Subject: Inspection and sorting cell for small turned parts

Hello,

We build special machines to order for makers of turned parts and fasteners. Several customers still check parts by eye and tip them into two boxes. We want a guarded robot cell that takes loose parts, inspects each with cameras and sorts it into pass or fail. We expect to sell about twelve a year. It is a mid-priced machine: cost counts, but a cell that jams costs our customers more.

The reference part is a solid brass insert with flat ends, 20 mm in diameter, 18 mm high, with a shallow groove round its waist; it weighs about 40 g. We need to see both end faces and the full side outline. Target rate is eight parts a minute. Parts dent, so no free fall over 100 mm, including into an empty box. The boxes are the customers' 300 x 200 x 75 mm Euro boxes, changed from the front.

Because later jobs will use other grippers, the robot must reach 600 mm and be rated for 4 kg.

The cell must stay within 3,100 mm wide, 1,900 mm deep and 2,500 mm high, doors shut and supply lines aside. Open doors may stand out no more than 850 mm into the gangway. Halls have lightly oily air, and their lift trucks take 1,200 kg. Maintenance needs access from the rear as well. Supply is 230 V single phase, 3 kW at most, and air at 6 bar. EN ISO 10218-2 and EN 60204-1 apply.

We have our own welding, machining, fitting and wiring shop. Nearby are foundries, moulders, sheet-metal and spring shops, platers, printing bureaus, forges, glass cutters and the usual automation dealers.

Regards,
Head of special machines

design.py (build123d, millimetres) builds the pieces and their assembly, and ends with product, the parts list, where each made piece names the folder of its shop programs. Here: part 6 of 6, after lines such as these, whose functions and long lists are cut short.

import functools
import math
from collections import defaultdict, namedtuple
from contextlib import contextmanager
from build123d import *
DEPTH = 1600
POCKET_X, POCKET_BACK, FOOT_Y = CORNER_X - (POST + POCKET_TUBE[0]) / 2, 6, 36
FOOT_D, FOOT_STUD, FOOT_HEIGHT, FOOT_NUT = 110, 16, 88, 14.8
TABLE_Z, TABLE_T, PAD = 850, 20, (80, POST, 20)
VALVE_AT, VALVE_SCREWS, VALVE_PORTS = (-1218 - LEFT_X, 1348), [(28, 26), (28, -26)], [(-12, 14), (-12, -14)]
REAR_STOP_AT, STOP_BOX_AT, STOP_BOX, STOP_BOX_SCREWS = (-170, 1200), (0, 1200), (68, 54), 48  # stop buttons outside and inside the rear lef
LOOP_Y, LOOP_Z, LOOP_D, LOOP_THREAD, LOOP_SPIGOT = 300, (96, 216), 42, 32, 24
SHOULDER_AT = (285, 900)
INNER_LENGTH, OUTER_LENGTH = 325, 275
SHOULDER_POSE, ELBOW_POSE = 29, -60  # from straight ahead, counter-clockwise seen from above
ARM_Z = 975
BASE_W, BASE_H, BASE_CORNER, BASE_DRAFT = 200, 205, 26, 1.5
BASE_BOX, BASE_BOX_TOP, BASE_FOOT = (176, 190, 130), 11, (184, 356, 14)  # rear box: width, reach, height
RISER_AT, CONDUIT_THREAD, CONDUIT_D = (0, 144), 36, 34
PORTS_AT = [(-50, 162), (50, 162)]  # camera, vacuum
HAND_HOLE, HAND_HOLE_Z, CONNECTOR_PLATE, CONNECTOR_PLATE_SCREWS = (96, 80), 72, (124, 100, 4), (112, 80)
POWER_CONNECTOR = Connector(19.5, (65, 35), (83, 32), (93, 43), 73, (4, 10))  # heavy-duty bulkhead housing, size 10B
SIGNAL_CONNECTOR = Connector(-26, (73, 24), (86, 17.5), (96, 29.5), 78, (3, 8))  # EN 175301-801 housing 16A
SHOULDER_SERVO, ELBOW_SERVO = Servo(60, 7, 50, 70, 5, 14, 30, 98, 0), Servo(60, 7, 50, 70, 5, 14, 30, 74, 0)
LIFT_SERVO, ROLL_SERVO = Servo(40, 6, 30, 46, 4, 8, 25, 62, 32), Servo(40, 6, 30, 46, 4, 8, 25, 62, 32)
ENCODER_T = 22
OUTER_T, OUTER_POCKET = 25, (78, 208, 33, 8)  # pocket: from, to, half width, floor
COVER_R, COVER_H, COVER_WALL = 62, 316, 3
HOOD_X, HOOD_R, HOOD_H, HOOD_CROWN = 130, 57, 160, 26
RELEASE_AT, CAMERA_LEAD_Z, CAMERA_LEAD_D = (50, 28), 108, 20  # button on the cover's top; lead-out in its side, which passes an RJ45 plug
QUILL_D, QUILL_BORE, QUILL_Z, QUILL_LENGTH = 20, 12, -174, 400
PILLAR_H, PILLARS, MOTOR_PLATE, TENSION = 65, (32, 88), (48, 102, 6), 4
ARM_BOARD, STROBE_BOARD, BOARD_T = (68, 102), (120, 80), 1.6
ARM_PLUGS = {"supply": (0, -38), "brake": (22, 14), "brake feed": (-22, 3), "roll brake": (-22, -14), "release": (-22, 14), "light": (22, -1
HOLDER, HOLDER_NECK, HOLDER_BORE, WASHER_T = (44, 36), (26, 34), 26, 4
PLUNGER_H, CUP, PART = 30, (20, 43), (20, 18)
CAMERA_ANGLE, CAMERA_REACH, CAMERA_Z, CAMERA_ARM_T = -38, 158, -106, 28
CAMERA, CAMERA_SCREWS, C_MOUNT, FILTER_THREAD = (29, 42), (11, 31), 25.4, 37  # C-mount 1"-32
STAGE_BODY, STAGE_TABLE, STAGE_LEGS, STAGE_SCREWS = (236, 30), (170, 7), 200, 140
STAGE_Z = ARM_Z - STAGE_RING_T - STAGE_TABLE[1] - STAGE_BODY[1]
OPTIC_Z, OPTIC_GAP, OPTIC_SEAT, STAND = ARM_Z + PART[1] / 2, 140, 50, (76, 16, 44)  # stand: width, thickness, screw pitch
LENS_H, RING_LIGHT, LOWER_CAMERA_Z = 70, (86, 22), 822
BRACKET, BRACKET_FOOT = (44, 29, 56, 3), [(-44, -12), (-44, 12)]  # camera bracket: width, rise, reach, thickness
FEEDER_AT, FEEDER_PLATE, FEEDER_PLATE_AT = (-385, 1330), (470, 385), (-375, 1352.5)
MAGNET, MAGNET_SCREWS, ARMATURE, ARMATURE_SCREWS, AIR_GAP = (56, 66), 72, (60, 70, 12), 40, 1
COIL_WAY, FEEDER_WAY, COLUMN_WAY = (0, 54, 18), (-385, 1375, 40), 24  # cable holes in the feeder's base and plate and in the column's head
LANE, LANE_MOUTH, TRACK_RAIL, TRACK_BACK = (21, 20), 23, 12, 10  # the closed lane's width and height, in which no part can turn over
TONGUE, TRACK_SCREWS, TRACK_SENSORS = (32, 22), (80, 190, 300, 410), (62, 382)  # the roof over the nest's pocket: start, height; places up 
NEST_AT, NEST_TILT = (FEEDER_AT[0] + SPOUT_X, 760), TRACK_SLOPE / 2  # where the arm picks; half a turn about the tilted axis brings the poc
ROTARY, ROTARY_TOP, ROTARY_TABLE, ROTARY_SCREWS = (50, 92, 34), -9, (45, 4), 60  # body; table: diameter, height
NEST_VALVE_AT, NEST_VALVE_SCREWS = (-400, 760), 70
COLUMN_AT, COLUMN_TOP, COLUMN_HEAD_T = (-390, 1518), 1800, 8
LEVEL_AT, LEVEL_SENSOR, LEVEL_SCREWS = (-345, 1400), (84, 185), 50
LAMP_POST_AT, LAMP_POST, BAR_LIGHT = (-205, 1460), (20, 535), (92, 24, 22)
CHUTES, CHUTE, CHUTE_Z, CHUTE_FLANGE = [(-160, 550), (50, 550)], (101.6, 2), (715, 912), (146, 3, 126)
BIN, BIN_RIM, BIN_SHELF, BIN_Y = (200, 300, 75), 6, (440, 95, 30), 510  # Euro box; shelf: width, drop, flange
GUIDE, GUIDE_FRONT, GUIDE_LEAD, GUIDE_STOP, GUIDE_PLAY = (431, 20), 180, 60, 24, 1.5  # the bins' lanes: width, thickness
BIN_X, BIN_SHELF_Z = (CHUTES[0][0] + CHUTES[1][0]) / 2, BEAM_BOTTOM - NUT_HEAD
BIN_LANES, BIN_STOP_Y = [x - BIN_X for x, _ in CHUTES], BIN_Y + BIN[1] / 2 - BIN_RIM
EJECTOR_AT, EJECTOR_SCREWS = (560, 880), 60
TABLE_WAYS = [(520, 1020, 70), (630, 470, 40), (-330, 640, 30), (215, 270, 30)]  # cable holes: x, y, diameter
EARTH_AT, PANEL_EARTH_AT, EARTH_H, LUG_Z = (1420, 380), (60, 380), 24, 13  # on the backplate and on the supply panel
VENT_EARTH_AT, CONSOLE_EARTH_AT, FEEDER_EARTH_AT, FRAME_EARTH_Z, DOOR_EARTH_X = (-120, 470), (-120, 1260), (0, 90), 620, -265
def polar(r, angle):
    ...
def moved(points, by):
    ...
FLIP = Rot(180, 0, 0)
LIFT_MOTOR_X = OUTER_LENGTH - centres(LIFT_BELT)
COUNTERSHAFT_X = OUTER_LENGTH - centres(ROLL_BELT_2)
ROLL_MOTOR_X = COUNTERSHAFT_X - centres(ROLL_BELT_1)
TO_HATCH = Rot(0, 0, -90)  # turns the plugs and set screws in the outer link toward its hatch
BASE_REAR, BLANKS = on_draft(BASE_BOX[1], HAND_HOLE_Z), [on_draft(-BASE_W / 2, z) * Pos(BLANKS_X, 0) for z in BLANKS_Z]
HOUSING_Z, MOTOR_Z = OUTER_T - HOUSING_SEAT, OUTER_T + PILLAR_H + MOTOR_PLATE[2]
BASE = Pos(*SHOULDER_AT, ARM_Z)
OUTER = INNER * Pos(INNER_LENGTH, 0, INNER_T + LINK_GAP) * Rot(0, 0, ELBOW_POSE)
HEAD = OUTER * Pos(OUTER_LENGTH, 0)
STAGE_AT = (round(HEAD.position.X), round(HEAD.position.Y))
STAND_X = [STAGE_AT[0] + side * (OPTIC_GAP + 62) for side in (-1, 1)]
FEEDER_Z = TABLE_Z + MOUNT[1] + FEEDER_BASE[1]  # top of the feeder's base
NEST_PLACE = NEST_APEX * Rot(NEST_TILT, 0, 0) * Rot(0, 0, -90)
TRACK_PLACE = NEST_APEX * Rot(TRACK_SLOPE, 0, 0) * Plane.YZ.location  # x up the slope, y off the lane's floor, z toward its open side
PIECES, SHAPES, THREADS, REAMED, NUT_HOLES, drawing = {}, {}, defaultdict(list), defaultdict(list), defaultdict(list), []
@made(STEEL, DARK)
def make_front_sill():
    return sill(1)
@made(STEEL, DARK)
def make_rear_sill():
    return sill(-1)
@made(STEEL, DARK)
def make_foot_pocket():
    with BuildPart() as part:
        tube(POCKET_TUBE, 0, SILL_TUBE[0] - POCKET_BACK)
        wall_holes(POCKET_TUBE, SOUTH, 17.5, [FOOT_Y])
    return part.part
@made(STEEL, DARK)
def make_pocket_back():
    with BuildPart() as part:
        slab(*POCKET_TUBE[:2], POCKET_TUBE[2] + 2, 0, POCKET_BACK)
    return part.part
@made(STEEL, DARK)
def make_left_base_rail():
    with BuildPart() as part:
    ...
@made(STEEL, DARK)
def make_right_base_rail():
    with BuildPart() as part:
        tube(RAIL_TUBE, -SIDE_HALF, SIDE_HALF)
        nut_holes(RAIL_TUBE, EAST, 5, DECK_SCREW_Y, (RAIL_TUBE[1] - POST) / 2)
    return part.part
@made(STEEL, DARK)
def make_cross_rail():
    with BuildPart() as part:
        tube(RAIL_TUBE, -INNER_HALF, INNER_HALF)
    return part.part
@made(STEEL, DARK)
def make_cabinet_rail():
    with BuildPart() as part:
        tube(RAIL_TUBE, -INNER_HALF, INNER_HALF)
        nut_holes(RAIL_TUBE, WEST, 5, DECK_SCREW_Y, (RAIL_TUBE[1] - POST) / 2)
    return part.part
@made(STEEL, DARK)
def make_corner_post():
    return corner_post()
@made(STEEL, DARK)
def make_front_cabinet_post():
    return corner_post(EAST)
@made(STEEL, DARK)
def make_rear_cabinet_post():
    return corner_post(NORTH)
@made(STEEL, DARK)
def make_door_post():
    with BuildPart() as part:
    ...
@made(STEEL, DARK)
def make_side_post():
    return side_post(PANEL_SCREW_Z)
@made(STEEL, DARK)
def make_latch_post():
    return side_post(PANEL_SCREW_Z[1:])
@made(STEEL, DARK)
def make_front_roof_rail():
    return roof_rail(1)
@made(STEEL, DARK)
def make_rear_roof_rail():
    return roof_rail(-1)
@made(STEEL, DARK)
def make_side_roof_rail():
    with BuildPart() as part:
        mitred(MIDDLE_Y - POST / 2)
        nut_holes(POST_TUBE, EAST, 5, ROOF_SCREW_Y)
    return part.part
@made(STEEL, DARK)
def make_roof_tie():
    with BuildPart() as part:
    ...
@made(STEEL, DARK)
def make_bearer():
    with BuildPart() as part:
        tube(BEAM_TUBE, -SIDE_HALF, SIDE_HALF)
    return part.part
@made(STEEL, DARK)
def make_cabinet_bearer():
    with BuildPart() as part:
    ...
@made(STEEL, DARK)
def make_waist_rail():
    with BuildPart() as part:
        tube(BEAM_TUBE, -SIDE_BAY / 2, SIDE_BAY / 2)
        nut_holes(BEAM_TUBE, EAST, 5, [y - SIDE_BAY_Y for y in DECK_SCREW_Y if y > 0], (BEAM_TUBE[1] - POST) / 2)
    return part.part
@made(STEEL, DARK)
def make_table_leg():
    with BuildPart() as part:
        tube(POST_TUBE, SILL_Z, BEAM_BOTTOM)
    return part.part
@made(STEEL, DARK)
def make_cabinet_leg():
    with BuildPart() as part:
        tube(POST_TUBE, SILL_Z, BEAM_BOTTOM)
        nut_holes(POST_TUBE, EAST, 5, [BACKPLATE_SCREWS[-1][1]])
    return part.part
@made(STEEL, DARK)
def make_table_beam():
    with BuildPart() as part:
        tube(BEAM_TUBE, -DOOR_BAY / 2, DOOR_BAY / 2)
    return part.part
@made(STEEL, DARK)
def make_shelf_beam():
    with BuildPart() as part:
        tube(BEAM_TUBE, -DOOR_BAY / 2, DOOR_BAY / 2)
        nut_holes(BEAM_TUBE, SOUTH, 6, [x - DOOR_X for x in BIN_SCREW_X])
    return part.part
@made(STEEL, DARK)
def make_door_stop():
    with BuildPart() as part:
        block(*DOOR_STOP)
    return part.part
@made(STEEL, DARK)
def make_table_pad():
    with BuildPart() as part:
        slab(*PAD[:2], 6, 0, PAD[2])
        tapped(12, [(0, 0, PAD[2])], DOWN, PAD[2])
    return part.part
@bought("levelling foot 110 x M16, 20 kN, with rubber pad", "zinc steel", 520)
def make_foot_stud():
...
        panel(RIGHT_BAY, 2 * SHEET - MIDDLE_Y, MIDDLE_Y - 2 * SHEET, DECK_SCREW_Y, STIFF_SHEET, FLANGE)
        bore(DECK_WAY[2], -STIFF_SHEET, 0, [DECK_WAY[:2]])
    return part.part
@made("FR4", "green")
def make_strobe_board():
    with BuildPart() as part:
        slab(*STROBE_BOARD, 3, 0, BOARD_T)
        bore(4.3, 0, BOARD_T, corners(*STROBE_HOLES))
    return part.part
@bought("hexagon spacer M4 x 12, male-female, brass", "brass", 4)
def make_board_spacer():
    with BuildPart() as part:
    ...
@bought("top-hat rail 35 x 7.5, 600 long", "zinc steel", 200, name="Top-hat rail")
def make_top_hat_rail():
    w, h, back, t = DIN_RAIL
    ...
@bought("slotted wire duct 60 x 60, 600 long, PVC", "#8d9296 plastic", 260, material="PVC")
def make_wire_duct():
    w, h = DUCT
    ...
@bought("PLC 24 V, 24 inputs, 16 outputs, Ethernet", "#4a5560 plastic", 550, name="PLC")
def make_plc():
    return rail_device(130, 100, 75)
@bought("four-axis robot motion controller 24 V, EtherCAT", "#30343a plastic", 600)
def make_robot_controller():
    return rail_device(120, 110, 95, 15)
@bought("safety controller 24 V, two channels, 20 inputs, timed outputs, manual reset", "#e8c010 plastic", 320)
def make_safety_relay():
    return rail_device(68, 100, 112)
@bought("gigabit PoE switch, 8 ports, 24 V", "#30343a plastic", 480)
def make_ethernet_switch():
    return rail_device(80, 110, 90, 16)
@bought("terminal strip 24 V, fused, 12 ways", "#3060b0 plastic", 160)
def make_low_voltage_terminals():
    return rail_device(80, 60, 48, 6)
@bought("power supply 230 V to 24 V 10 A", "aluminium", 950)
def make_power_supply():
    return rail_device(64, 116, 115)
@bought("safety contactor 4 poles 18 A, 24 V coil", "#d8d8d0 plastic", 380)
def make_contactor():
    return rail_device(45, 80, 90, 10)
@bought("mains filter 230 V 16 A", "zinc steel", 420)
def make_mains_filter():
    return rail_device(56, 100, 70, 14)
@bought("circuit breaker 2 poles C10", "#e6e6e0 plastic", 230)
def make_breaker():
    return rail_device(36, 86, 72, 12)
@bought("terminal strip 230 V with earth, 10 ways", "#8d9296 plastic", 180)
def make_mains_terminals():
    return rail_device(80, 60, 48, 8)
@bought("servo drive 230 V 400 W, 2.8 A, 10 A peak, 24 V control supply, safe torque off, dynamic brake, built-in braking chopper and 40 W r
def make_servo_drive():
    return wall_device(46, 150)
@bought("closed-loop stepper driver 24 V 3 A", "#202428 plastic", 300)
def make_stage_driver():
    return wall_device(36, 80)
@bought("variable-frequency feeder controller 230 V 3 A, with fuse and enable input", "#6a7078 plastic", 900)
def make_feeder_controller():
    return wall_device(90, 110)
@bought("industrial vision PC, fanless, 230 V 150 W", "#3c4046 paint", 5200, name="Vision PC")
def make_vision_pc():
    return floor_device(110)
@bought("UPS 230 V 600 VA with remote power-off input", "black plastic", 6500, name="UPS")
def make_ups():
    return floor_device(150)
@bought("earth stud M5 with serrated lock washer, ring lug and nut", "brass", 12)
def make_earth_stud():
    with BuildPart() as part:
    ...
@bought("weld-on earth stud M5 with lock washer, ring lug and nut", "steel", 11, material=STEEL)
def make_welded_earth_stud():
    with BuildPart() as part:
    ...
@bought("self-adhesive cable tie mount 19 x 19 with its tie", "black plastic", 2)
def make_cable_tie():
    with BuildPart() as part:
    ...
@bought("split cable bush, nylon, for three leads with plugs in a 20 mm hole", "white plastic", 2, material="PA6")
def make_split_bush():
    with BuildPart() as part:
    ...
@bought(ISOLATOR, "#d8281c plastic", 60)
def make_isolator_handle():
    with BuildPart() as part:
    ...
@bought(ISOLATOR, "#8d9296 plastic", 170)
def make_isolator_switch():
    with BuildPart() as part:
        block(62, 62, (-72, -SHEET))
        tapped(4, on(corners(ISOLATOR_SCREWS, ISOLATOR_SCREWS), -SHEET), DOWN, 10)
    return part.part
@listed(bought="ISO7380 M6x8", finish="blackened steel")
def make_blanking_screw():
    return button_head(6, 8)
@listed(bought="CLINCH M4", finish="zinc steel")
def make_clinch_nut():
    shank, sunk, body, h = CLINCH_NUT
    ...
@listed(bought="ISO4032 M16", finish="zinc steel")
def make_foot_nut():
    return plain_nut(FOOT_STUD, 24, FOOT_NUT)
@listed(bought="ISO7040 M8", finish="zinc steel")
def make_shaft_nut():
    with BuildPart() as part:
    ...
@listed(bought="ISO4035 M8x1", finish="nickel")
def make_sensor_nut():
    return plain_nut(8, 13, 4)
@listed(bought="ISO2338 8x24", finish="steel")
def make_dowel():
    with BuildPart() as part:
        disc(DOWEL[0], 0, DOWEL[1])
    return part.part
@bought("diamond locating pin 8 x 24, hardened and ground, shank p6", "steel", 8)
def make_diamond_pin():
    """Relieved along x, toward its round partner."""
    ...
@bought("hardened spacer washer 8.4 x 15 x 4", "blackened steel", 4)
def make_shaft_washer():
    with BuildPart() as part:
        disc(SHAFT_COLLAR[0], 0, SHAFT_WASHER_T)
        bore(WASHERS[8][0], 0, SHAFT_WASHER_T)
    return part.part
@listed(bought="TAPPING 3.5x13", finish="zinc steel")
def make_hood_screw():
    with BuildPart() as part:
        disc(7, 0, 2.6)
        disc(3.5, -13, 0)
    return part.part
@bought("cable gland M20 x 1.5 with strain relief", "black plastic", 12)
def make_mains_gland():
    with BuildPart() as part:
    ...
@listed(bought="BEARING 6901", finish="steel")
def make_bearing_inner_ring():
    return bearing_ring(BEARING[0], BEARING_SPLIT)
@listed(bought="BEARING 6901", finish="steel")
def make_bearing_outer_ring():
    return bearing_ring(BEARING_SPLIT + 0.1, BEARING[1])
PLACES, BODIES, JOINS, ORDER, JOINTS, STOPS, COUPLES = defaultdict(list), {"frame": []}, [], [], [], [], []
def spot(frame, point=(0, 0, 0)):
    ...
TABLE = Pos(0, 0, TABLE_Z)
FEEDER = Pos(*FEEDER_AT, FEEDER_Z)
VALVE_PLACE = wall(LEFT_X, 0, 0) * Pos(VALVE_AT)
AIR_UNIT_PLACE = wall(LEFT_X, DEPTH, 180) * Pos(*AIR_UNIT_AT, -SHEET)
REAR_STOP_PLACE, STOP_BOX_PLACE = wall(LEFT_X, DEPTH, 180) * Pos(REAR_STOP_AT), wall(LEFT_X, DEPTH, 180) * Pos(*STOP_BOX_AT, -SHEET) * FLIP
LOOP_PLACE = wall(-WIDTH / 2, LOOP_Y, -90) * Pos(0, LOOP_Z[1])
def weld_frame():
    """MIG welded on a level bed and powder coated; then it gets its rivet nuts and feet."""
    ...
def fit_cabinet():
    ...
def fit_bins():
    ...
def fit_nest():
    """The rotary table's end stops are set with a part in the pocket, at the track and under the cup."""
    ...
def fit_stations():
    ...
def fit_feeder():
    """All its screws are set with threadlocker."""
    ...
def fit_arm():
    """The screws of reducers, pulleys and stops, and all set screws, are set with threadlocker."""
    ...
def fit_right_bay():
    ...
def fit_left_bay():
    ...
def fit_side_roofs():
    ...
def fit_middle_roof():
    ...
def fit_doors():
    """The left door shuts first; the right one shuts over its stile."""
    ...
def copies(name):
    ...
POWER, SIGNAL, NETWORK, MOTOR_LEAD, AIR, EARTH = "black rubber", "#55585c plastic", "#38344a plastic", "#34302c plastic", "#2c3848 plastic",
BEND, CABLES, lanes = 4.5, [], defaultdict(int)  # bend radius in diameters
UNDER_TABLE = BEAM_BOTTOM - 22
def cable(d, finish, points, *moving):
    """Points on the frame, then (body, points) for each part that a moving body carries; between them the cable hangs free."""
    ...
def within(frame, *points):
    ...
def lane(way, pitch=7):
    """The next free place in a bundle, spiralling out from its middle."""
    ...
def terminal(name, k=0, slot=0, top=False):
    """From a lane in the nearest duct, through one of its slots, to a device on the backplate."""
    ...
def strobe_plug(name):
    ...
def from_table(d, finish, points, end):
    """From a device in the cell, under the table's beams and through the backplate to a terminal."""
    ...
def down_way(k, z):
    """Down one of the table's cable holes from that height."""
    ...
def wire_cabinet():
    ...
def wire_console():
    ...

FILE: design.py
def wire_stations():
    x, y = STAGE_AT
    cameras = lambda slot: terminal("Ethernet switch", 0, slot, True)
    inputs = lambda slot: terminal("PLC", 0, slot, True)
    low, tail, motor = UNDER_TABLE, CAMERA[1] + 6, (x + STAGE_MOTOR[0], y + STAGE_MOTOR[1], STAGE_Z + STAGE_BODY[1] / 2)
    from_table(7, POWER, [motor, (motor[0] + 80, *motor[1:]), *down_way(1, motor[2])], terminal("Stage driver"))
    back = STAND_X[1] - 62 + TELECENTRIC_H + tail
    from_table(5, NETWORK, [(back, y, OPTIC_Z), (back + 24, y, OPTIC_Z), (back + 24, y + 50, OPTIC_Z - 40), *down_way(1, TABLE_Z + 50)], cameras(-1))
    from_table(4, SIGNAL, [(back, y + 5, OPTIC_Z), (back + 19, y + 5, OPTIC_Z), (back + 19, y + 55, OPTIC_Z - 40), *down_way(1, TABLE_Z + 50)], strobe_plug("camera 1"))
    from_table(5, NETWORK, [(x, y, LOWER_CAMERA_Z - tail), (x, y, low)], cameras(-1))
    from_table(4, SIGNAL, [(x + 5, y, LOWER_CAMERA_Z - tail), (x + 5, y, low - 6)], strobe_plug("camera 2"))
    back = STAND_X[0] + 62 - BACKLIGHT_H
    from_table(4, SIGNAL, [(back, y, OPTIC_Z), (back - 30, y, OPTIC_Z), (back - 30, TABLE_WAYS[3][1], TABLE_Z + 40), *down_way(3, TABLE_Z + 40)], strobe_plug("light 1"))
    ring = LOWER_CAMERA_Z + LENS_H + 14
    from_table(4, SIGNAL, [(x - RING_LIGHT[0] / 2, y, ring), (x - 130, y, ring), (x - 130, y - 80, ring - 10), *down_way(3, ring - 10)], strobe_plug("light 2"))
    for k, up in enumerate(TRACK_SENSORS):
        end, out = within(TRACK_PLACE, *[(up, PART[1] / 2, -LANE[0] / 2 - 2 - SENSOR_H - more) for more in (0, 25 + 6 * k)])
        from_table(4, SIGNAL, [end, out, (*out[:2], TABLE_Z + 30), *down_way(2, TABLE_Z + 30)], inputs(2))
    valve = TABLE * Pos(NEST_VALVE_AT)
    switches = within(NEST_PLACE, (ROTARY[0] / 2, 0, ROTARY_TOP - 17), (ROTARY[0] / 2 + 30, 0, ROTARY_TOP - 17))
    from_table(4, SIGNAL, switches + down_way(2, switches[1][2]), inputs(1))
    from_table(4, SIGNAL, within(valve, (0, 7 - NEST_VALVE_SCREWS / 2, 30), (0, -70, 30)) + down_way(2, TABLE_Z + 30), inputs(1))
    for side in (-1, 1):
        port = within(NEST_PLACE, *[(10 * side, -ROTARY[1] / 2 - out, ROTARY_TOP - 20) for out in (17, 45)])
        cable(4, AIR, port + within(valve, (40, -10 * side, 20), (11, -10 * side, 20)))
    for across in BIN_LANES:
        end, z = (BIN_X + across, BIN_STOP_Y + 2 + SENSOR_H), BIN_SHELF_Z - BIN_SHELF[1] + GUIDE[1] / 2
        from_table(4, SIGNAL, [(*end, z), (end[0], end[1] + 45, z), (end[0], end[1] + 45, low)], inputs(2))
    coil, earth = COIL_WAY[1] - 3, COIL_WAY[1] + 3.5
    from_table(6, POWER, within(FEEDER, (0, MAGNET[1] / 2 + 7, 80), (0, coil + 14, 80), (0, coil, 20), (0, coil, low - FEEDER_Z)), terminal("Feeder controller", slot=-1))
    from_table(4, EARTH, within(FEEDER, (0, FEEDER_EARTH_AT[1] - 5, LUG_Z), (0, earth, LUG_Z + 8), (0, earth, low - FEEDER_Z - 8)), terminal("Mains terminals", slot=1))
    # down the back of the camera column
    top, camera = COLUMN_TOP + 45, (NEST_AT[0], FEEDER_AT[1])
    column = lambda k, z: [(COLUMN_AT[0] + 8 * k, COLUMN_AT[1] + 38, level) for level in (z, low - 7 * k - 7)]
    lens = COLUMN_TOP - BRACKET[1] - CAMERA[1] / 2
    from_table(5, NETWORK, [(*camera, lens + tail), (*camera, top), *column(1, top)], cameras(1))
    beside = (camera[0], camera[1] + 5)
    from_table(4, SIGNAL, [(*beside, lens + tail), (*beside, top - 6), *column(-1, top - 6)], strobe_plug("camera 3"))
    from_table(4, SIGNAL, [(*LEVEL_AT, COLUMN_TOP), (*LEVEL_AT, top), *column(0, top)], inputs(3))
    ring = lens - LENS_H - 14
    from_table(4, SIGNAL, [(camera[0], camera[1] + RING_LIGHT[0] / 2, ring), (camera[0], COLUMN_AT[1] + 38, ring), *column(2, ring)], strobe_plug("light 3"))
    lamp, edge = (*LAMP_POST_AT, TABLE_Z + LAMP_POST[1] + BAR_LIGHT[2] / 2), FEEDER_PLATE_AT[0] + FEEDER_PLATE[0] / 2 + 8
    from_table(4, SIGNAL, within(Pos(lamp), (10, 0, 0), (30, 0, 0), (14, 0, -80), (14, 0, 30 - LAMP_POST[1])) + [(edge, lamp[1], TABLE_Z + 25), (edge, lamp[1], low)], strobe_plug("light 4"))
    from_table(5, SIGNAL, within(TABLE * Pos(EJECTOR_AT), (-11, 0, 55), (-50, 0, 55)) + down_way(0, TABLE_Z + 55), inputs(3))
    # air: from the floor through the loop to the hand valve, the service unit and the ejector
    r, ports = (LOOP_Z[1] - LOOP_Z[0]) / 2, [within(VALVE_PLACE, (*port, -14), (*port, -70 - 30 * k)) for k, port in enumerate(VALVE_PORTS)]
    loop = within(LOOP_PLACE, (0, -2 * r, -110), *[(0, -r - y, 18 + z) for y, z in (polar(r / math.cos(math.pi / 8), a) for a in (22.5, 67.5, 112.5, 157.5))], (0, 0, -110))
    inside = FOOT_D - POCKET_X  # the hose passes under the rear sill beside the foot
    cable(10, POWER, [(inside, DEPTH + 300, 5), (inside, DEPTH - 110, 5), (inside, DEPTH - 260, LOOP_Z[0]), (inside, LOOP_Y, LOOP_Z[0]), *loop[1:], (ports[0][1][0], ports[0][1][1], LOOP_Z[1] + 150), *ports[0][::-1]])
    inlet = within(AIR_UNIT_PLACE, (120, 0, -110), (120, 0, -25), (55, 0, -25))
    cable(8, AIR, ports[1] + [(*ports[1][1][:2], inlet[0][2]), (ports[1][1][0], *inlet[0][1:]), *inlet])
    way = down_way(0, TABLE_Z + 40)[::-1]
    outlet = within(AIR_UNIT_PLACE, (0, 0, -50), (0, 0, -110))  # ahead of the dump valve, so that the vacuum lasts through a stop
    cable(8, AIR, [*outlet, (outlet[1][0], way[0][1], outlet[1][2]), (*way[0][:2], outlet[1][2]), way[1], *within(TABLE * Pos(EJECTOR_AT), (0, 80, 40), (0, EJECTOR_SCREWS / 2 - 7, 40))])
    way, outlet = down_way(2, TABLE_Z + 60)[::-1], within(AIR_UNIT_PLACE, (-55, 12, -25), (-90, 12, -25))
    cable(6, AIR, [*outlet, (outlet[1][0], way[0][1], outlet[1][2]), (*way[0][:2], outlet[1][2]), way[1], *within(valve, (-50, -60, 40), (-50, 0, 20), (-11, 0, 20))])
    for points in (within(REAR_STOP_PLACE, (0, -7, -36), (0, -60, -36), (0, -140, -130)), within(STOP_BOX_PLACE, (0, STOP_BOX[0] / 2, 25), (0, 90, 25), (-160, 160, 140))):
        from_table(4, SIGNAL, [*points, (*points[-1][:2], low)], terminal("Safety relay", 0, 1, True))
    for y, end in ((60, inputs(-3)), (35, terminal("Safety relay", top=True))):
        from_table(5, SIGNAL, within(AIR_UNIT_PLACE, (-27, y, -44), (-27, y, -200)), end)


def plug(servo, at, which):
    """From behind a servo to the side of its power, brake or encoder plug."""
    side, tail = servo_flats(servo) / 2 + 6, -servo.length - servo.brake
    z, edge, out = {"power": (12 - servo.length, 7, -26 if servo is ROLL_SERVO else 30), "brake": (tail + 17, 5, -24), "encoder": (tail - 12, -7, -26)}[which]
    if servo is not SHOULDER_SERVO:
        out = -out
    return within(at, (side, out, z - 70), (side, out, z), (side, math.copysign(edge, out), z))


def wire_arm():
    deck, board = BASE_BOX[2], OUTER * Pos(COUNTERSHAFT_X, 0, MOTOR_Z + PILLAR_H + BOARD_T)
    servos = {"shoulder": (SHOULDER_SERVO, BASE * Pos(0, 0, BASE_H) * Rot(0, 0, 90)), "elbow": (ELBOW_SERVO, OUTER * Pos(0, 0, OUTER_T) * TO_HATCH * FLIP),
              **{name: (servo, OUTER * Pos(x, 0, MOTOR_Z) * TO_HATCH * FLIP) for name, servo, x in (("lift", LIFT_SERVO, LIFT_MOTOR_X), ("roll", ROLL_SERVO, ROLL_MOTOR_X))}}
    pad = lambda name, rise=70: within(board, (*ARM_PLUGS[name], rise), (*ARM_PLUGS[name], 0))
    under = lambda at: within(BASE, (*at, deck - SOCKET_TAIL))

    def outside(d, finish, connector, end):
        """From a connector's gland down behind the table. Gives the start of the lead inside, whose bow lets the plate come off."""
        (x, y), k, at = lane(connector, d + 1), lanes[connector], BASE * BASE_REAR * Pos(0, connector.y, CONNECTOR_PLATE[2])
        start = within(at, (x, y, CONNECTOR_H), (x, y, CONNECTOR_H + 85 + connector.y + y))
        from_table(d, finish, [*start, (*start[1][:2], UNDER_TABLE - 7 * (k % 4))], end)
        return within(at, (9 * k - 27, 0, -SOCKET_TAIL), (9 * k - 27, 0, -115))

    def through_conduit(d, finish, start, end, *more):
        x, y = lane("conduit", 6)
        riser, low = moved([(x, y)], RISER_AT)[0], 6 + lanes["conduit"]
        cable(d, finish, [*start, (*start[-1][:2], ARM_Z + low), *within(BASE, (*riser, low), (*riser, RISER_TOP))],
              ("outer link", within(OUTER, (x, y, COVER_H + CONDUIT_END), (x, y, COVER_H - 45 - 2 * lanes["conduit"])) + end), *more)

    cable(CONDUIT_D, POWER, within(BASE, (*RISER_AT, deck + CONDUIT_END - 40), (*RISER_AT, RISER_TOP)), ("outer link", within(OUTER, (0, 0, COVER_H + CONDUIT_END), (0, 0, COVER_H + CONDUIT_END - 40))))
    for k, (name, (servo, at)) in enumerate(servos.items()):
        for jacketed, d, finish, connector, which in ((6, 5, MOTOR_LEAD, POWER_CONNECTOR, "power"), (4.5, 4.5, NETWORK, SIGNAL_CONNECTOR, "encoder")):
            start, end = outside(jacketed, finish, connector, terminal("Servo drive", k)), plug(servo, at, which)
            if name == "shoulder":
                cable(d, finish, [*start, *[(*p[:2], ARM_Z + 10) for p in (start[-1], end[0])], *end[1:]])
            else:
                through_conduit(d, finish, start, end)
    through_conduit(4.5, SIGNAL, outside(4.5, SIGNAL, SIGNAL_CONNECTOR, terminal("Robot controller", 0, 1)), pad("supply"))
    port = within(BASE, (*PORTS_AT[0], deck + PORT_H), (*PORTS_AT[0], deck + PORT_H + 60))
    clear = [(x, SHOULDER_AT[1] + 215, port[1][2]) for x in (port[1][0], TABLE_WAYS[0][0] - 60)]
    from_table(5, NETWORK, port + clear + down_way(0, port[1][2]), terminal("Ethernet switch", 0, 1, True))
    camera = HEAD * Rot(0, 0, CAMERA_ANGLE)
    out = lambda y: within(OUTER, (LIFT_MOTOR_X, y - 44, 240), (OUTER_LENGTH - 10, y - 44, 240)) + within(camera, (40, y, 200), (40, y, CAMERA_LEAD_Z))
    down = lambda y: within(camera, (90, y, CAMERA_LEAD_Z), (128, y, 72), (CAMERA_REACH, y, -28))
    to_camera = lambda y: out(y) + down(y) + within(camera, (CAMERA_REACH, y, CAMERA_Z + CAMERA[1] + 6))
    through_conduit(5, NETWORK, under(PORTS_AT[0]), to_camera(-4))
    cable(4, SIGNAL, None, ("outer link", pad("camera", 60)[::-1] + to_camera(1)))
    nose = CAMERA_Z - PROBE_H - 20
    cable(3, POWER, None, ("outer link", pad("light", 60)[::-1] + out(5) + down(5) + within(camera, (CAMERA_REACH, 29, CAMERA_Z + 30), (CAMERA_REACH, 29, nose), (CAMERA_REACH, 12, nose))))
    cable(3, SIGNAL, None, ("outer link", pad("brake", 50)[::-1] + plug(*servos["lift"], "brake")))
    cable(3, SIGNAL, None, ("outer link", pad("roll brake", 60)[::-1] + plug(*servos["roll"], "brake")))
    cable(4.5, SIGNAL, None, ("outer link", pad("release", 60)[::-1] + within(OUTER, (*RELEASE_AT, COVER_H - 80), (*RELEASE_AT, COVER_H - 46))))
    cap = lambda servo, at, rise=35: within(at, *[(0, 0, -servo.length - servo.brake - ENCODER_T - z) for z in (rise, 0)])
    for name, rise in (("elbow", 110), ("lift", 35), ("roll", 35)):  # the elbow's lead passes over the roll motor
        cable(3, SIGNAL, None, ("outer link", pad("battery", 90)[::-1] + cap(*servos[name], rise)))
    # vacuum: from the ejector through the conduit to a free bow under the hood, and down the hollow quill
    port = within(BASE, (*PORTS_AT[1], deck + PORT_H + 50), (*PORTS_AT[1], deck + PORT_H))
    cable(6, AIR, [(*EJECTOR_AT, TABLE_Z + 70), (*EJECTOR_AT, port[0][2]), *port])
    through_conduit(6, AIR, under(PORTS_AT[1]), within(OUTER, (HOOD_X, 0, COVER_H - 60), (HOOD_X, 0, COVER_H + 20)), ("quill", within(HEAD, (0, 0, QUILL_TOP + SWIVEL_H + 20), (0, 0, QUILL_TOP + SWIVEL_H))))
    through_conduit(3, SIGNAL, cap(*servos["shoulder"])[1:], pad("battery", 90))
    through_conduit(3, SIGNAL, outside(4.5, SIGNAL, SIGNAL_CONNECTOR, terminal("Contactor", 0, 1)), pad("brake feed"))


def over(x, y, beside=(0, 0)):
    """The shoulder's and the elbow's turn from the pose that bring the quill, or what lies beside it, over a point."""
    dx, dy, ahead = x - SHOULDER_AT[0], y - SHOULDER_AT[1], OUTER_LENGTH + beside[0]
    length, skew = math.hypot(ahead, beside[1]), math.atan2(beside[1], ahead)
    elbow = -math.acos((dx**2 + dy**2 - INNER_LENGTH**2 - length**2) / (2 * INNER_LENGTH * length))
    shoulder = math.atan2(dx, -dy) - math.atan2(length * math.sin(elbow), INNER_LENGTH + length * math.cos(elbow))
    return {"shoulder": round(math.degrees(shoulder) - SHOULDER_POSE, 1), "elbow": round(math.degrees(elbow - skew) - ELBOW_POSE, 1)}


if __name__ == "__main__":
    weld_frame()
    fit_cabinet()
    fit_stations()
    fit_nest()
    fit_bins()
    fit_feeder()
    fit_arm()
    fit_right_bay()
    fit_left_bay()
    fit_side_roofs()

    fit_doors()
    fit_middle_roof()
    wire_cabinet()
    wire_console()
    wire_stations()
    wire_arm()
    assembly = Compound(children=[
        *copies("Front sill"),  # Front sill
        *copies("Rear sill"),  # Rear sill
        *copies("Foot pocket"),  # Foot pocket
        *copies("Pocket back"),  # Pocket back
        *copies("Left base rail"),  # Left base rail
        *copies("Right base rail"),  # Right base rail
        *copies("Cross rail"),  # Cross rail
        *copies("Cabinet rail"),  # Cabinet rail
        *copies("Corner post"),  # Corner post
        *copies("Front cabinet post"),  # Front cabinet post
        *copies("Rear cabinet post"),  # Rear cabinet post
        *copies("Door post"),  # Door post
        *copies("Side post"),  # Side post
        *copies("Latch post"),  # Latch post
        *copies("Front roof rail"),  # Front roof rail
        *copies("Rear roof rail"),  # Rear roof rail
        *copies("Side roof rail"),  # Side roof rail
        *copies("Roof tie"),  # Roof tie
        *copies("Bearer"),  # Bearer
        *copies("Cabinet bearer"),  # Cabinet bearer
        *copies("Waist rail"),  # Waist rail
        *copies("Table leg"),  # Table leg
        *copies("Cabinet leg"),  # Cabinet leg
        *copies("Table beam"),  # Table beam
        *copies("Shelf beam"),  # Shelf beam
        *copies("Door stop"),  # Door stop
        *copies("Table pad"),  # Table pad
        *copies("Foot stud"),  # Foot stud
        *copies("Foot pad"),  # Foot pad
        *copies("Valve panel"),  # Valve panel
        *copies("Air panel"),  # Air panel
        *copies("Supply panel"),  # Supply panel
        *copies("Front glazed panel"),  # Front glazed panel
        *copies("Rear glazed panel"),  # Rear glazed panel
        *copies("Right panel"),  # Right panel
        *copies("Vent panel"),  # Vent panel
        *copies("Left roof"),  # Left roof
        *copies("Middle roof"),  # Middle roof
        *copies("Tower roof"),  # Tower roof
        *copies("Left door"),  # Left door
        *copies("Right door"),  # Right door
        *copies("Meeting stile"),  # Meeting stile
        *copies("Door stiffener"),  # Door stiffener
        *copies("Cabinet door"),  # Cabinet door
        *copies("Pane"),  # Pane
        *copies("Window gasket"),  # Window gasket
        *copies("Hinge bracket"),  # Hinge bracket
        *copies("Hinge leaf"),  # Hinge leaf
        *copies("Handle dish"),  # Handle dish
        *copies("Handle"),  # Handle
        *copies("Lock case"),  # Lock case
        *copies("Inside handle"),  # Inside handle
        *copies("Lock rod"),  # Lock rod
        *copies("Rod guide"),  # Rod guide
        *copies("Interlock"),  # Interlock
        *copies("Interlock actuator"),  # Interlock actuator
        *copies("Latch barrel"),  # Latch barrel
        *copies("Latch spindle"),  # Latch spindle
        *copies("Latch cam"),  # Latch cam
        *copies("Console shell"),  # Console shell
        *copies("Left console wall"),  # Left console wall
        *copies("Right console wall"),  # Right console wall
        *copies("Console cover"),  # Console cover
        *copies("Monitor bracket"),  # Monitor bracket
        *copies("Touch panel"),  # Touch panel
        *copies("Touch glass"),  # Touch glass
        *copies("Monitor"),  # Monitor
        *copies("Keyboard"),  # Keyboard
        *copies("Mouse"),  # Mouse
        *copies("Reset button"),  # Reset button
        *copies("Stop button"),  # Stop button
        *copies("Stop box"),  # Stop box
        *copies("Selector"),  # Selector
        *copies("Legend plate"),  # Legend plate
        *copies("Button nut"),  # Button nut
        *copies("Gland nut"),  # Gland nut
        *copies("Loop nut"),  # Loop nut
        *copies("Conduit nut"),  # Conduit nut
        *copies("Vent grille"),  # Vent grille
        *copies("Fan"),  # Fan
        *copies("Inlet filter"),  # Inlet filter
        *copies("Tower base"),  # Tower base
        *copies("Green lamp"),  # Green lamp
        *copies("Amber lamp"),  # Amber lamp
        *copies("Red lamp"),  # Red lamp
        *copies("Tower cap"),  # Tower cap
        *copies("Valve base"),  # Valve base
        *copies("Valve body"),  # Valve body
        *copies("Valve gauge"),  # Valve gauge
        *copies("Valve lever"),  # Valve lever
        *copies("Air unit"),  # Air unit
        *copies("Supply loop"),  # Supply loop
        *copies("Pedestal foot"),  # Pedestal foot
        *copies("Pedestal tube"),  # Pedestal tube
        *copies("Pedestal top"),  # Pedestal top
        *copies("Arm base"),  # Arm base
        *copies("Connector plate"),  # Connector plate
        *copies("Base cap"),  # Base cap
        *copies("Inner link"),  # Inner link
        *copies("Hub lid"),  # Hub lid
        *copies("Outer link"),  # Outer link
        *copies("Nut housing"),  # Nut housing
        *copies("Motor plate"),  # Motor plate
        *copies("Spline pulley"),  # Spline pulley
        *copies("Screw pulley"),  # Screw pulley
        *copies("Bearing cartridge"),  # Bearing cartridge
        *copies("Bearing spacer"),  # Bearing spacer
        *copies("Countershaft"),  # Countershaft
        *copies("Tool holder"),  # Tool holder
        *copies("Camera arm"),  # Camera arm
        *copies("Arm cover"),  # Arm cover
        *copies("Arm hatch"),  # Arm hatch
        *copies("Quill hood"),  # Quill hood
        *copies("Arm board"),  # Arm board
        *copies("Shoulder stator"),  # Shoulder stator
        *copies("Shoulder rotor"),  # Shoulder rotor
        *copies("Shoulder encoder"),  # Shoulder encoder
        *copies("Elbow stator"),  # Elbow stator
        *copies("Elbow rotor"),  # Elbow rotor
        *copies("Elbow encoder"),  # Elbow encoder
        *copies("Lift stator"),  # Lift stator
        *copies("Lift rotor"),  # Lift rotor
        *copies("Lift brake"),  # Lift brake
        *copies("Lift encoder"),  # Lift encoder
        *copies("Roll stator"),  # Roll stator
        *copies("Roll rotor"),  # Roll rotor
        *copies("Roll brake"),  # Roll brake
        *copies("Roll encoder"),  # Roll encoder
        *copies("Shoulder circular spline"),  # Shoulder circular spline
        *copies("Shoulder flexspline"),  # Shoulder flexspline
        *copies("Shoulder wave generator"),  # Shoulder wave generator
        *copies("Elbow circular spline"),  # Elbow circular spline
        *copies("Elbow flexspline"),  # Elbow flexspline
        *copies("Elbow wave generator"),  # Elbow wave generator
        *copies("Spline nut ring"),  # Spline nut ring
        *copies("Spline nut"),  # Spline nut
        *copies("Screw nut ring"),  # Screw nut ring
        *copies("Screw nut"),  # Screw nut
        *copies("Quill"),  # Quill
        *copies("Stop collar"),  # Stop collar
        *copies("Bumper ring"),  # Bumper ring
        *copies("Stop bumper"),  # Stop bumper
        *copies("Vacuum swivel"),  # Vacuum swivel
        *copies("Cup plunger"),  # Cup plunger
        *copies("Suction cup"),  # Suction cup
        *copies("Roll pinion"),  # Roll pinion
        *copies("Counter pulley"),  # Counter pulley
        *copies("Counter pinion"),  # Counter pinion
        *copies("Lift pinion"),  # Lift pinion
        *copies("Parallel key"),  # Parallel key
        *copies("Lift belt"),  # Lift belt
        *copies("First roll belt"),  # First roll belt
        *copies("Second roll belt"),  # Second roll belt
        *copies("Pillar"),  # Pillar
        *copies("Conduit fitting"),  # Conduit fitting
        *copies("Power connector"),  # Power connector
        *copies("Signal connector"),  # Signal connector
        *copies("Camera socket"),  # Camera socket
        *copies("Vacuum bulkhead"),  # Vacuum bulkhead
        *copies("Release button"),  # Release button
        *copies("Table"),  # Table
        *copies("Optic bed"),  # Optic bed
        *copies("Stage leg"),  # Stage leg
        *copies("Stage body"),  # Stage body
        *copies("Stage table"),  # Stage table
        *copies("Stage ring"),  # Stage ring
        *copies("Stage glass"),  # Stage glass
        *copies("Workpiece"),  # Workpiece
        *copies("Camera"),  # Camera
        *copies("Lens"),  # Lens
        *copies("Ring light"),  # Ring light
        *copies("Probe lens"),  # Probe lens
        *copies("Nose light"),  # Nose light
        *copies("Telecentric lens"),  # Telecentric lens
        *copies("Backlight"),  # Backlight
        *copies("Optic stand"),  # Optic stand
        *copies("Camera bracket"),  # Camera bracket
        *copies("Feeder plate"),  # Feeder plate
        *copies("Rubber mount"),  # Rubber mount
        *copies("Feeder base"),  # Feeder base
        *copies("Spring block"),  # Spring block
        *copies("Feeder leaf"),  # Feeder leaf
        *copies("Leaf clamp"),  # Leaf clamp
        *copies("Feeder magnet"),  # Feeder magnet
        *copies("Armature"),  # Armature
        *copies("Feeder top"),  # Feeder top
        *copies("Feeder drum"),  # Feeder drum
        *copies("Drum strap"),  # Drum strap
        *copies("Feeder bowl"),  # Feeder bowl
        *copies("Bowl floor"),  # Bowl floor
        *copies("Bowl cone"),  # Bowl cone
        *copies("Bowl hub"),  # Bowl hub
        *copies("Bowl track"),  # Bowl track
        *copies("Bowl spout"),  # Bowl spout
        *copies("Wiper block"),  # Wiper block
        *copies("Wiper"),  # Wiper
        *copies("Gravity track"),  # Gravity track
        *copies("Track stand"),  # Track stand
        *copies("Nest post"),  # Nest post
        *copies("Escapement body"),  # Escapement body
        *copies("Escapement table"),  # Escapement table
        *copies("Nest fence"),  # Nest fence
        *copies("Nest"),  # Nest
        *copies("Nest valve"),  # Nest valve
        *copies("Proximity sensor"),  # Proximity sensor
        *copies("Camera column"),  # Camera column
        *copies("Column head"),  # Column head
        *copies("Level sensor"),  # Level sensor
        *copies("Lamp post"),  # Lamp post
        *copies("Bar light"),  # Bar light
        *copies("Chute tube"),  # Chute tube
        *copies("Chute flange"),  # Chute flange
        *copies("Chute liner"),  # Chute liner
        *copies("Bin guide"),  # Bin guide
        *copies("Bin shelf"),  # Bin shelf
        *copies("Pass bin"),  # Pass bin
        *copies("Fail bin"),  # Fail bin
        *copies("Vacuum ejector"),  # Vacuum ejector
        *copies("Backplate"),  # Backplate
        *copies("Cabinet floor"),  # Cabinet floor
        *copies("Cabinet deck"),  # Cabinet deck
        *copies("Strobe board"),  # Strobe board
        *copies("Board spacer"),  # Board spacer
        *copies("Top-hat rail"),  # Top-hat rail
        *copies("Wire duct"),  # Wire duct
        *copies("PLC"),  # PLC
        *copies("Robot controller"),  # Robot controller
        *copies("Safety relay"),  # Safety relay
        *copies("Ethernet switch"),  # Ethernet switch
        *copies("Low voltage terminals"),  # Low voltage terminals
        *copies("Power supply"),  # Power supply
        *copies("Contactor"),  # Contactor
        *copies("Mains filter"),  # Mains filter
        *copies("Breaker"),  # Breaker
        *copies("Mains terminals"),  # Mains terminals
        *copies("Servo drive"),  # Servo drive
        *copies("Stage driver"),  # Stage driver
        *copies("Feeder controller"),  # Feeder controller
        *copies("Vision PC"),  # Vision PC
        *copies("UPS"),  # UPS
        *copies("Earth stud"),  # Earth stud
        *copies("Welded earth stud"),  # Welded earth stud
        *copies("Cable tie"),  # Cable tie
        *copies("Split bush"),  # Split bush
        *copies("Isolator handle"),  # Isolator handle
        *copies("Isolator switch"),  # Isolator switch
        *copies("Blanking screw"),  # Blanking screw
        *copies("Clinch nut"),  # Clinch nut
        *copies("Foot nut"),  # Foot nut
        *copies("Shaft nut"),  # Shaft nut
        *copies("Sensor nut"),  # Sensor nut
        *copies("Dowel"),  # Dowel
        *copies("Diamond pin"),  # Diamond pin
        *copies("Shaft washer"),  # Shaft washer
        *copies("Hood screw"),  # Hood screw
        *copies("Mains gland"),  # Mains gland
        *copies("Bearing inner ring"),  # Bearing inner ring
        *copies("Bearing outer ring"),  # Bearing outer ring
        *copies("Rivet nut M5"),  # Rivet nut M5
        *copies("Rivet nut M6"),  # Rivet nut M6
        *copies("Rivet nut M4"),  # Rivet nut M4
        *copies("Button screw M5x16"),  # Button screw M5x16
        *copies("Edge strip 68"),  # Edge strip 68
        *copies("Button screw M5x8"),  # Button screw M5x8
        *copies("Button screw M4x6"),  # Button screw M4x6
        *copies("Button screw M4x8"),  # Button screw M4x8
        *copies("Edge strip 56"),  # Edge strip 56
        *copies("Cap screw M12x35"),  # Cap screw M12x35
        *copies("Cable bush 70"),  # Cable bush 70
        *copies("Cable bush 40"),  # Cable bush 40
        *copies("Cable bush 30"),  # Cable bush 30
        *copies("Cap screw M5x12"),  # Cap screw M5x12
        *copies("Cap screw M5x14"),  # Cap screw M5x14
        *copies("Cap screw M3x8"),  # Cap screw M3x8
        *copies("Cap screw M6x100"),  # Cap screw M6x100
        *copies("Cap screw M5x20"),  # Cap screw M5x20
        *copies("Set screw M6x12"),  # Set screw M6x12
        *copies("Cap screw M6x40"),  # Cap screw M6x40
        *copies("Cap screw M6x30"),  # Cap screw M6x30
        *copies("Cap screw M6x50"),  # Cap screw M6x50
        *copies("Cap screw M4x16"),  # Cap screw M4x16
        *copies("Cap screw M6x16"),  # Cap screw M6x16
        *copies("Button screw M6x16"),  # Button screw M6x16
        *copies("Cable bush 24"),  # Cable bush 24
        *copies("Cap screw M8x30"),  # Cap screw M8x30
        *copies("Cable bush 18"),  # Cable bush 18
        *copies("Cap screw M6x20"),  # Cap screw M6x20
        *copies("Cap screw M8x45"),  # Cap screw M8x45
        *copies("Cap screw M6x25"),  # Cap screw M6x25
        *copies("Cap screw M8x20"),  # Cap screw M8x20
        *copies("Cap screw M10x30"),  # Cap screw M10x30
        *copies("Washer M5"),  # Washer M5
        *copies("Washer M10"),  # Washer M10
        *copies("Cap screw M10x110"),  # Cap screw M10x110
        *copies("Cap screw M5x16"),  # Cap screw M5x16
        *copies("Cap screw M5x10"),  # Cap screw M5x10
        *copies("Cap screw M12x30"),  # Cap screw M12x30
        *copies("Washer M8"),  # Washer M8
        *copies("O-ring 54x1.5"),  # O-ring 54x1.5
        *copies("O-ring 82x1.5"),  # O-ring 82x1.5
        *copies("Cap screw M10x20"),  # Cap screw M10x20
        *copies("Button screw M4x10"),  # Button screw M4x10
        *copies("Cap screw M8x25"),  # Cap screw M8x25
        *copies("Button screw M3x6"),  # Button screw M3x6
        *copies("O-ring 67x1.5"),  # O-ring 67x1.5
        *copies("Button screw M4x25"),  # Button screw M4x25
        *copies("Button screw M4x20"),  # Button screw M4x20
        *copies("Cap screw M4x10"),  # Cap screw M4x10
        *copies("Set screw M4x5"),  # Set screw M4x5
        *copies("Cap screw M4x12"),  # Cap screw M4x12
        *copies("Cap screw M6x90"),  # Cap screw M6x90
        *copies("Washer M4"),  # Washer M4
        *copies("O-ring 17x1.5"),  # O-ring 17x1.5
        *copies("Cap screw M3x20"),  # Cap screw M3x20
        *copies("Cable bush 36"),  # Cable bush 36
        *copies("Button screw M4x14"),  # Button screw M4x14
        *copies("Edge strip 30"),  # Edge strip 30
        *copies("Cap screw M4x40"),  # Cap screw M4x40
        *copies("Cap screw M4x30"),  # Cap screw M4x30
    ])
    product = {
        "name": "Enclosed vision inspection and robotic sorting cell",
        "yearly": 12,

        "pieces": {name: {**card, **({"threads": THREADS[name]} if "bought" in card and THREADS[name] else {})} for name, card in PIECES.items()},
        "bodies": BODIES,
        "joins": JOINS,
        "joints": JOINTS,
        "stops": STOPS,
        "couples": COUPLES,
        "drives": [
            {"joint": "shoulder", "by": ["Shoulder stator-1", "Shoulder rotor-1"], "rated": 63, "peak": 137, "speed": 400},
            {"joint": "elbow", "by": ["Elbow stator-1", "Elbow rotor-1"], "rated": 25, "peak": 56, "speed": 600},
            {"joint": "lift", "by": ["Lift stator-1", "Lift rotor-1"], "rated": 135, "peak": 400, "speed": 1100, "brake": True, "with": "roll"},
            {"joint": "roll", "by": ["Roll stator-1", "Roll rotor-1"], "rated": 3.1, "peak": 9.4, "speed": 2000, "brake": True},
            {"joint": "stage", "by": ["Stage body-1", "Stage table-1"], "rated": 2, "peak": 4, "speed": 90},
            {"joint": "nest", "by": ["Escapement body-1", "Escapement table-1"], "rated": 0.9, "peak": 0.9, "speed": 360},
        ],
        "tools": [{"on": "Tool holder-1", "at": spot(HEAD, (0, 0, QUILL_Z + HOLDER_BORE - HOLDER[1] - HOLDER_NECK[1] - PLUNGER_H - CUP[1])), "payload_kg": 4}],  # the arm's rating; this cup lifts 0.4 kg
        # Supply: 230 V 16 A, gland, main switch, mains terminals, two breakers. The terminals' earth has a wire to a stud on each of
        # backplate, frame, supply panel, vent panel, both cabinet doors, console and feeder; motors, magnet, PC and monitor have theirs in their cables.
        # Drive rail 230 V 10 A: breaker 1, filter, two poles of two contactors in series, four servo drives (2.8 A out, 10 A peak each, each with its braking resistor).
        # Their DC links, and so the motors' phases, stand at 325 V, and at 390 V in braking.
        # Control rail 230 V 10 A: breaker 2 to the UPS (vision PC, monitor), the feeder controller (magnet, 0.5 A, tuned to about 80 Hz) and the 24 V supply.
        # The main switch's auxiliary contact turns the UPS's output off with it.
        # 24 V 10 A: fused terminals to PLC, robot controller, safety controller, the drives' control supply, PoE switch, touch panel, strobe board and fan,
        # and through the contactors' third poles to the stage driver.
        # Shoulder, elbow, lift, roll: drives 1 to 4; each has a motor cable (4 x 0.5 mm2, 600 V, 2.8 A) by the power connector (500 V 16 A; 12 poles of 18, the four earths on its PE contact)
        # and an encoder cable by the signal connector (4 poles each; with the arm board's 3 and the brakes' 2, 21 of 25).
        # Lift and roll brakes, in parallel: drive 3's brake output, through the contactors' fourth poles and the signal connector to the arm board,
        # so that either contactor sets both. Drives 3 and 4 are switched on together, and the robot controller must switch off both at a fault in either.
        # Release button, nose light, arm camera's trigger: arm board, fed by the robot controller through the signal connector. Its 3.6 V cell backs all four encoders.
        # Stage: closed-loop stepper driver, one cable for motor and encoder. Four cameras: PoE switch, and a second cable each for trigger and exposure signal.
        # Four lights: strobe board, which passes the PLC's triggers to the three fixed cameras and lights each lamp while its camera exposes.
        # Three stop buttons (console, rear, inside), reset button and four door switches: safety controller. A stop tells the robot controller to brake the arm;
        # 0.3 s later it takes the drives' torque off (two channels, looped through all four) and drops the contactors, the feeder's enable and the air's dump valve, but not the ejector, which is fed from ahead of that valve.
        # It unlocks the doors after any stop, and when the PLC asks and the robot controller reports standstill; it reports doors and stops to the PLC.
        # Track sensors (part waiting, track full), the nest's valve and two switches, bin and level sensors, selectors, signal tower, ejector and pressure switch: PLC.
        "cables": CABLES,
        "order": ORDER,
        "show": [
            {"light": True, "move": {"lift": 110}, "seconds": 0.3},
            {"move": {**over(*CHUTES[1]), "roll": 90, "nest": 180}, "seconds": 0.6},
            {"move": {"lift": -55}, "seconds": 0.3},
            {"move": {"lift": 110}, "seconds": 0.3},
            {"move": {**over(*NEST_AT), "roll": -90, "nest": 0}, "seconds": 0.5},
            {"move": {"lift": 0}, "seconds": 0.3},
            {"move": {"lift": 110}, "seconds": 0.3},
            {"move": {"shoulder": 0, "elbow": 0, "roll": 180}, "seconds": 0.7},
            {"move": {"lift": 0}, "seconds": 0.3},
            {"move": {"lift": 110}, "seconds": 0.3},
            {"move": {**over(*STAGE_AT, polar(CAMERA_REACH, CAMERA_ANGLE)), "roll": 0}, "seconds": 0.4},
            {"move": {"stage": 120}, "seconds": 1.4, "steady": True},
            {"move": {"front handle": 90}, "seconds": 0.3},
            {"move": {"front right door": 100}, "seconds": 0.7},
            {"move": {"front left door": 100}, "seconds": 0.7},
        ],
        "spec": {"size": [2753, None, 2264], "grams": 950000, "volts": 230, "watts": 3000},
    }
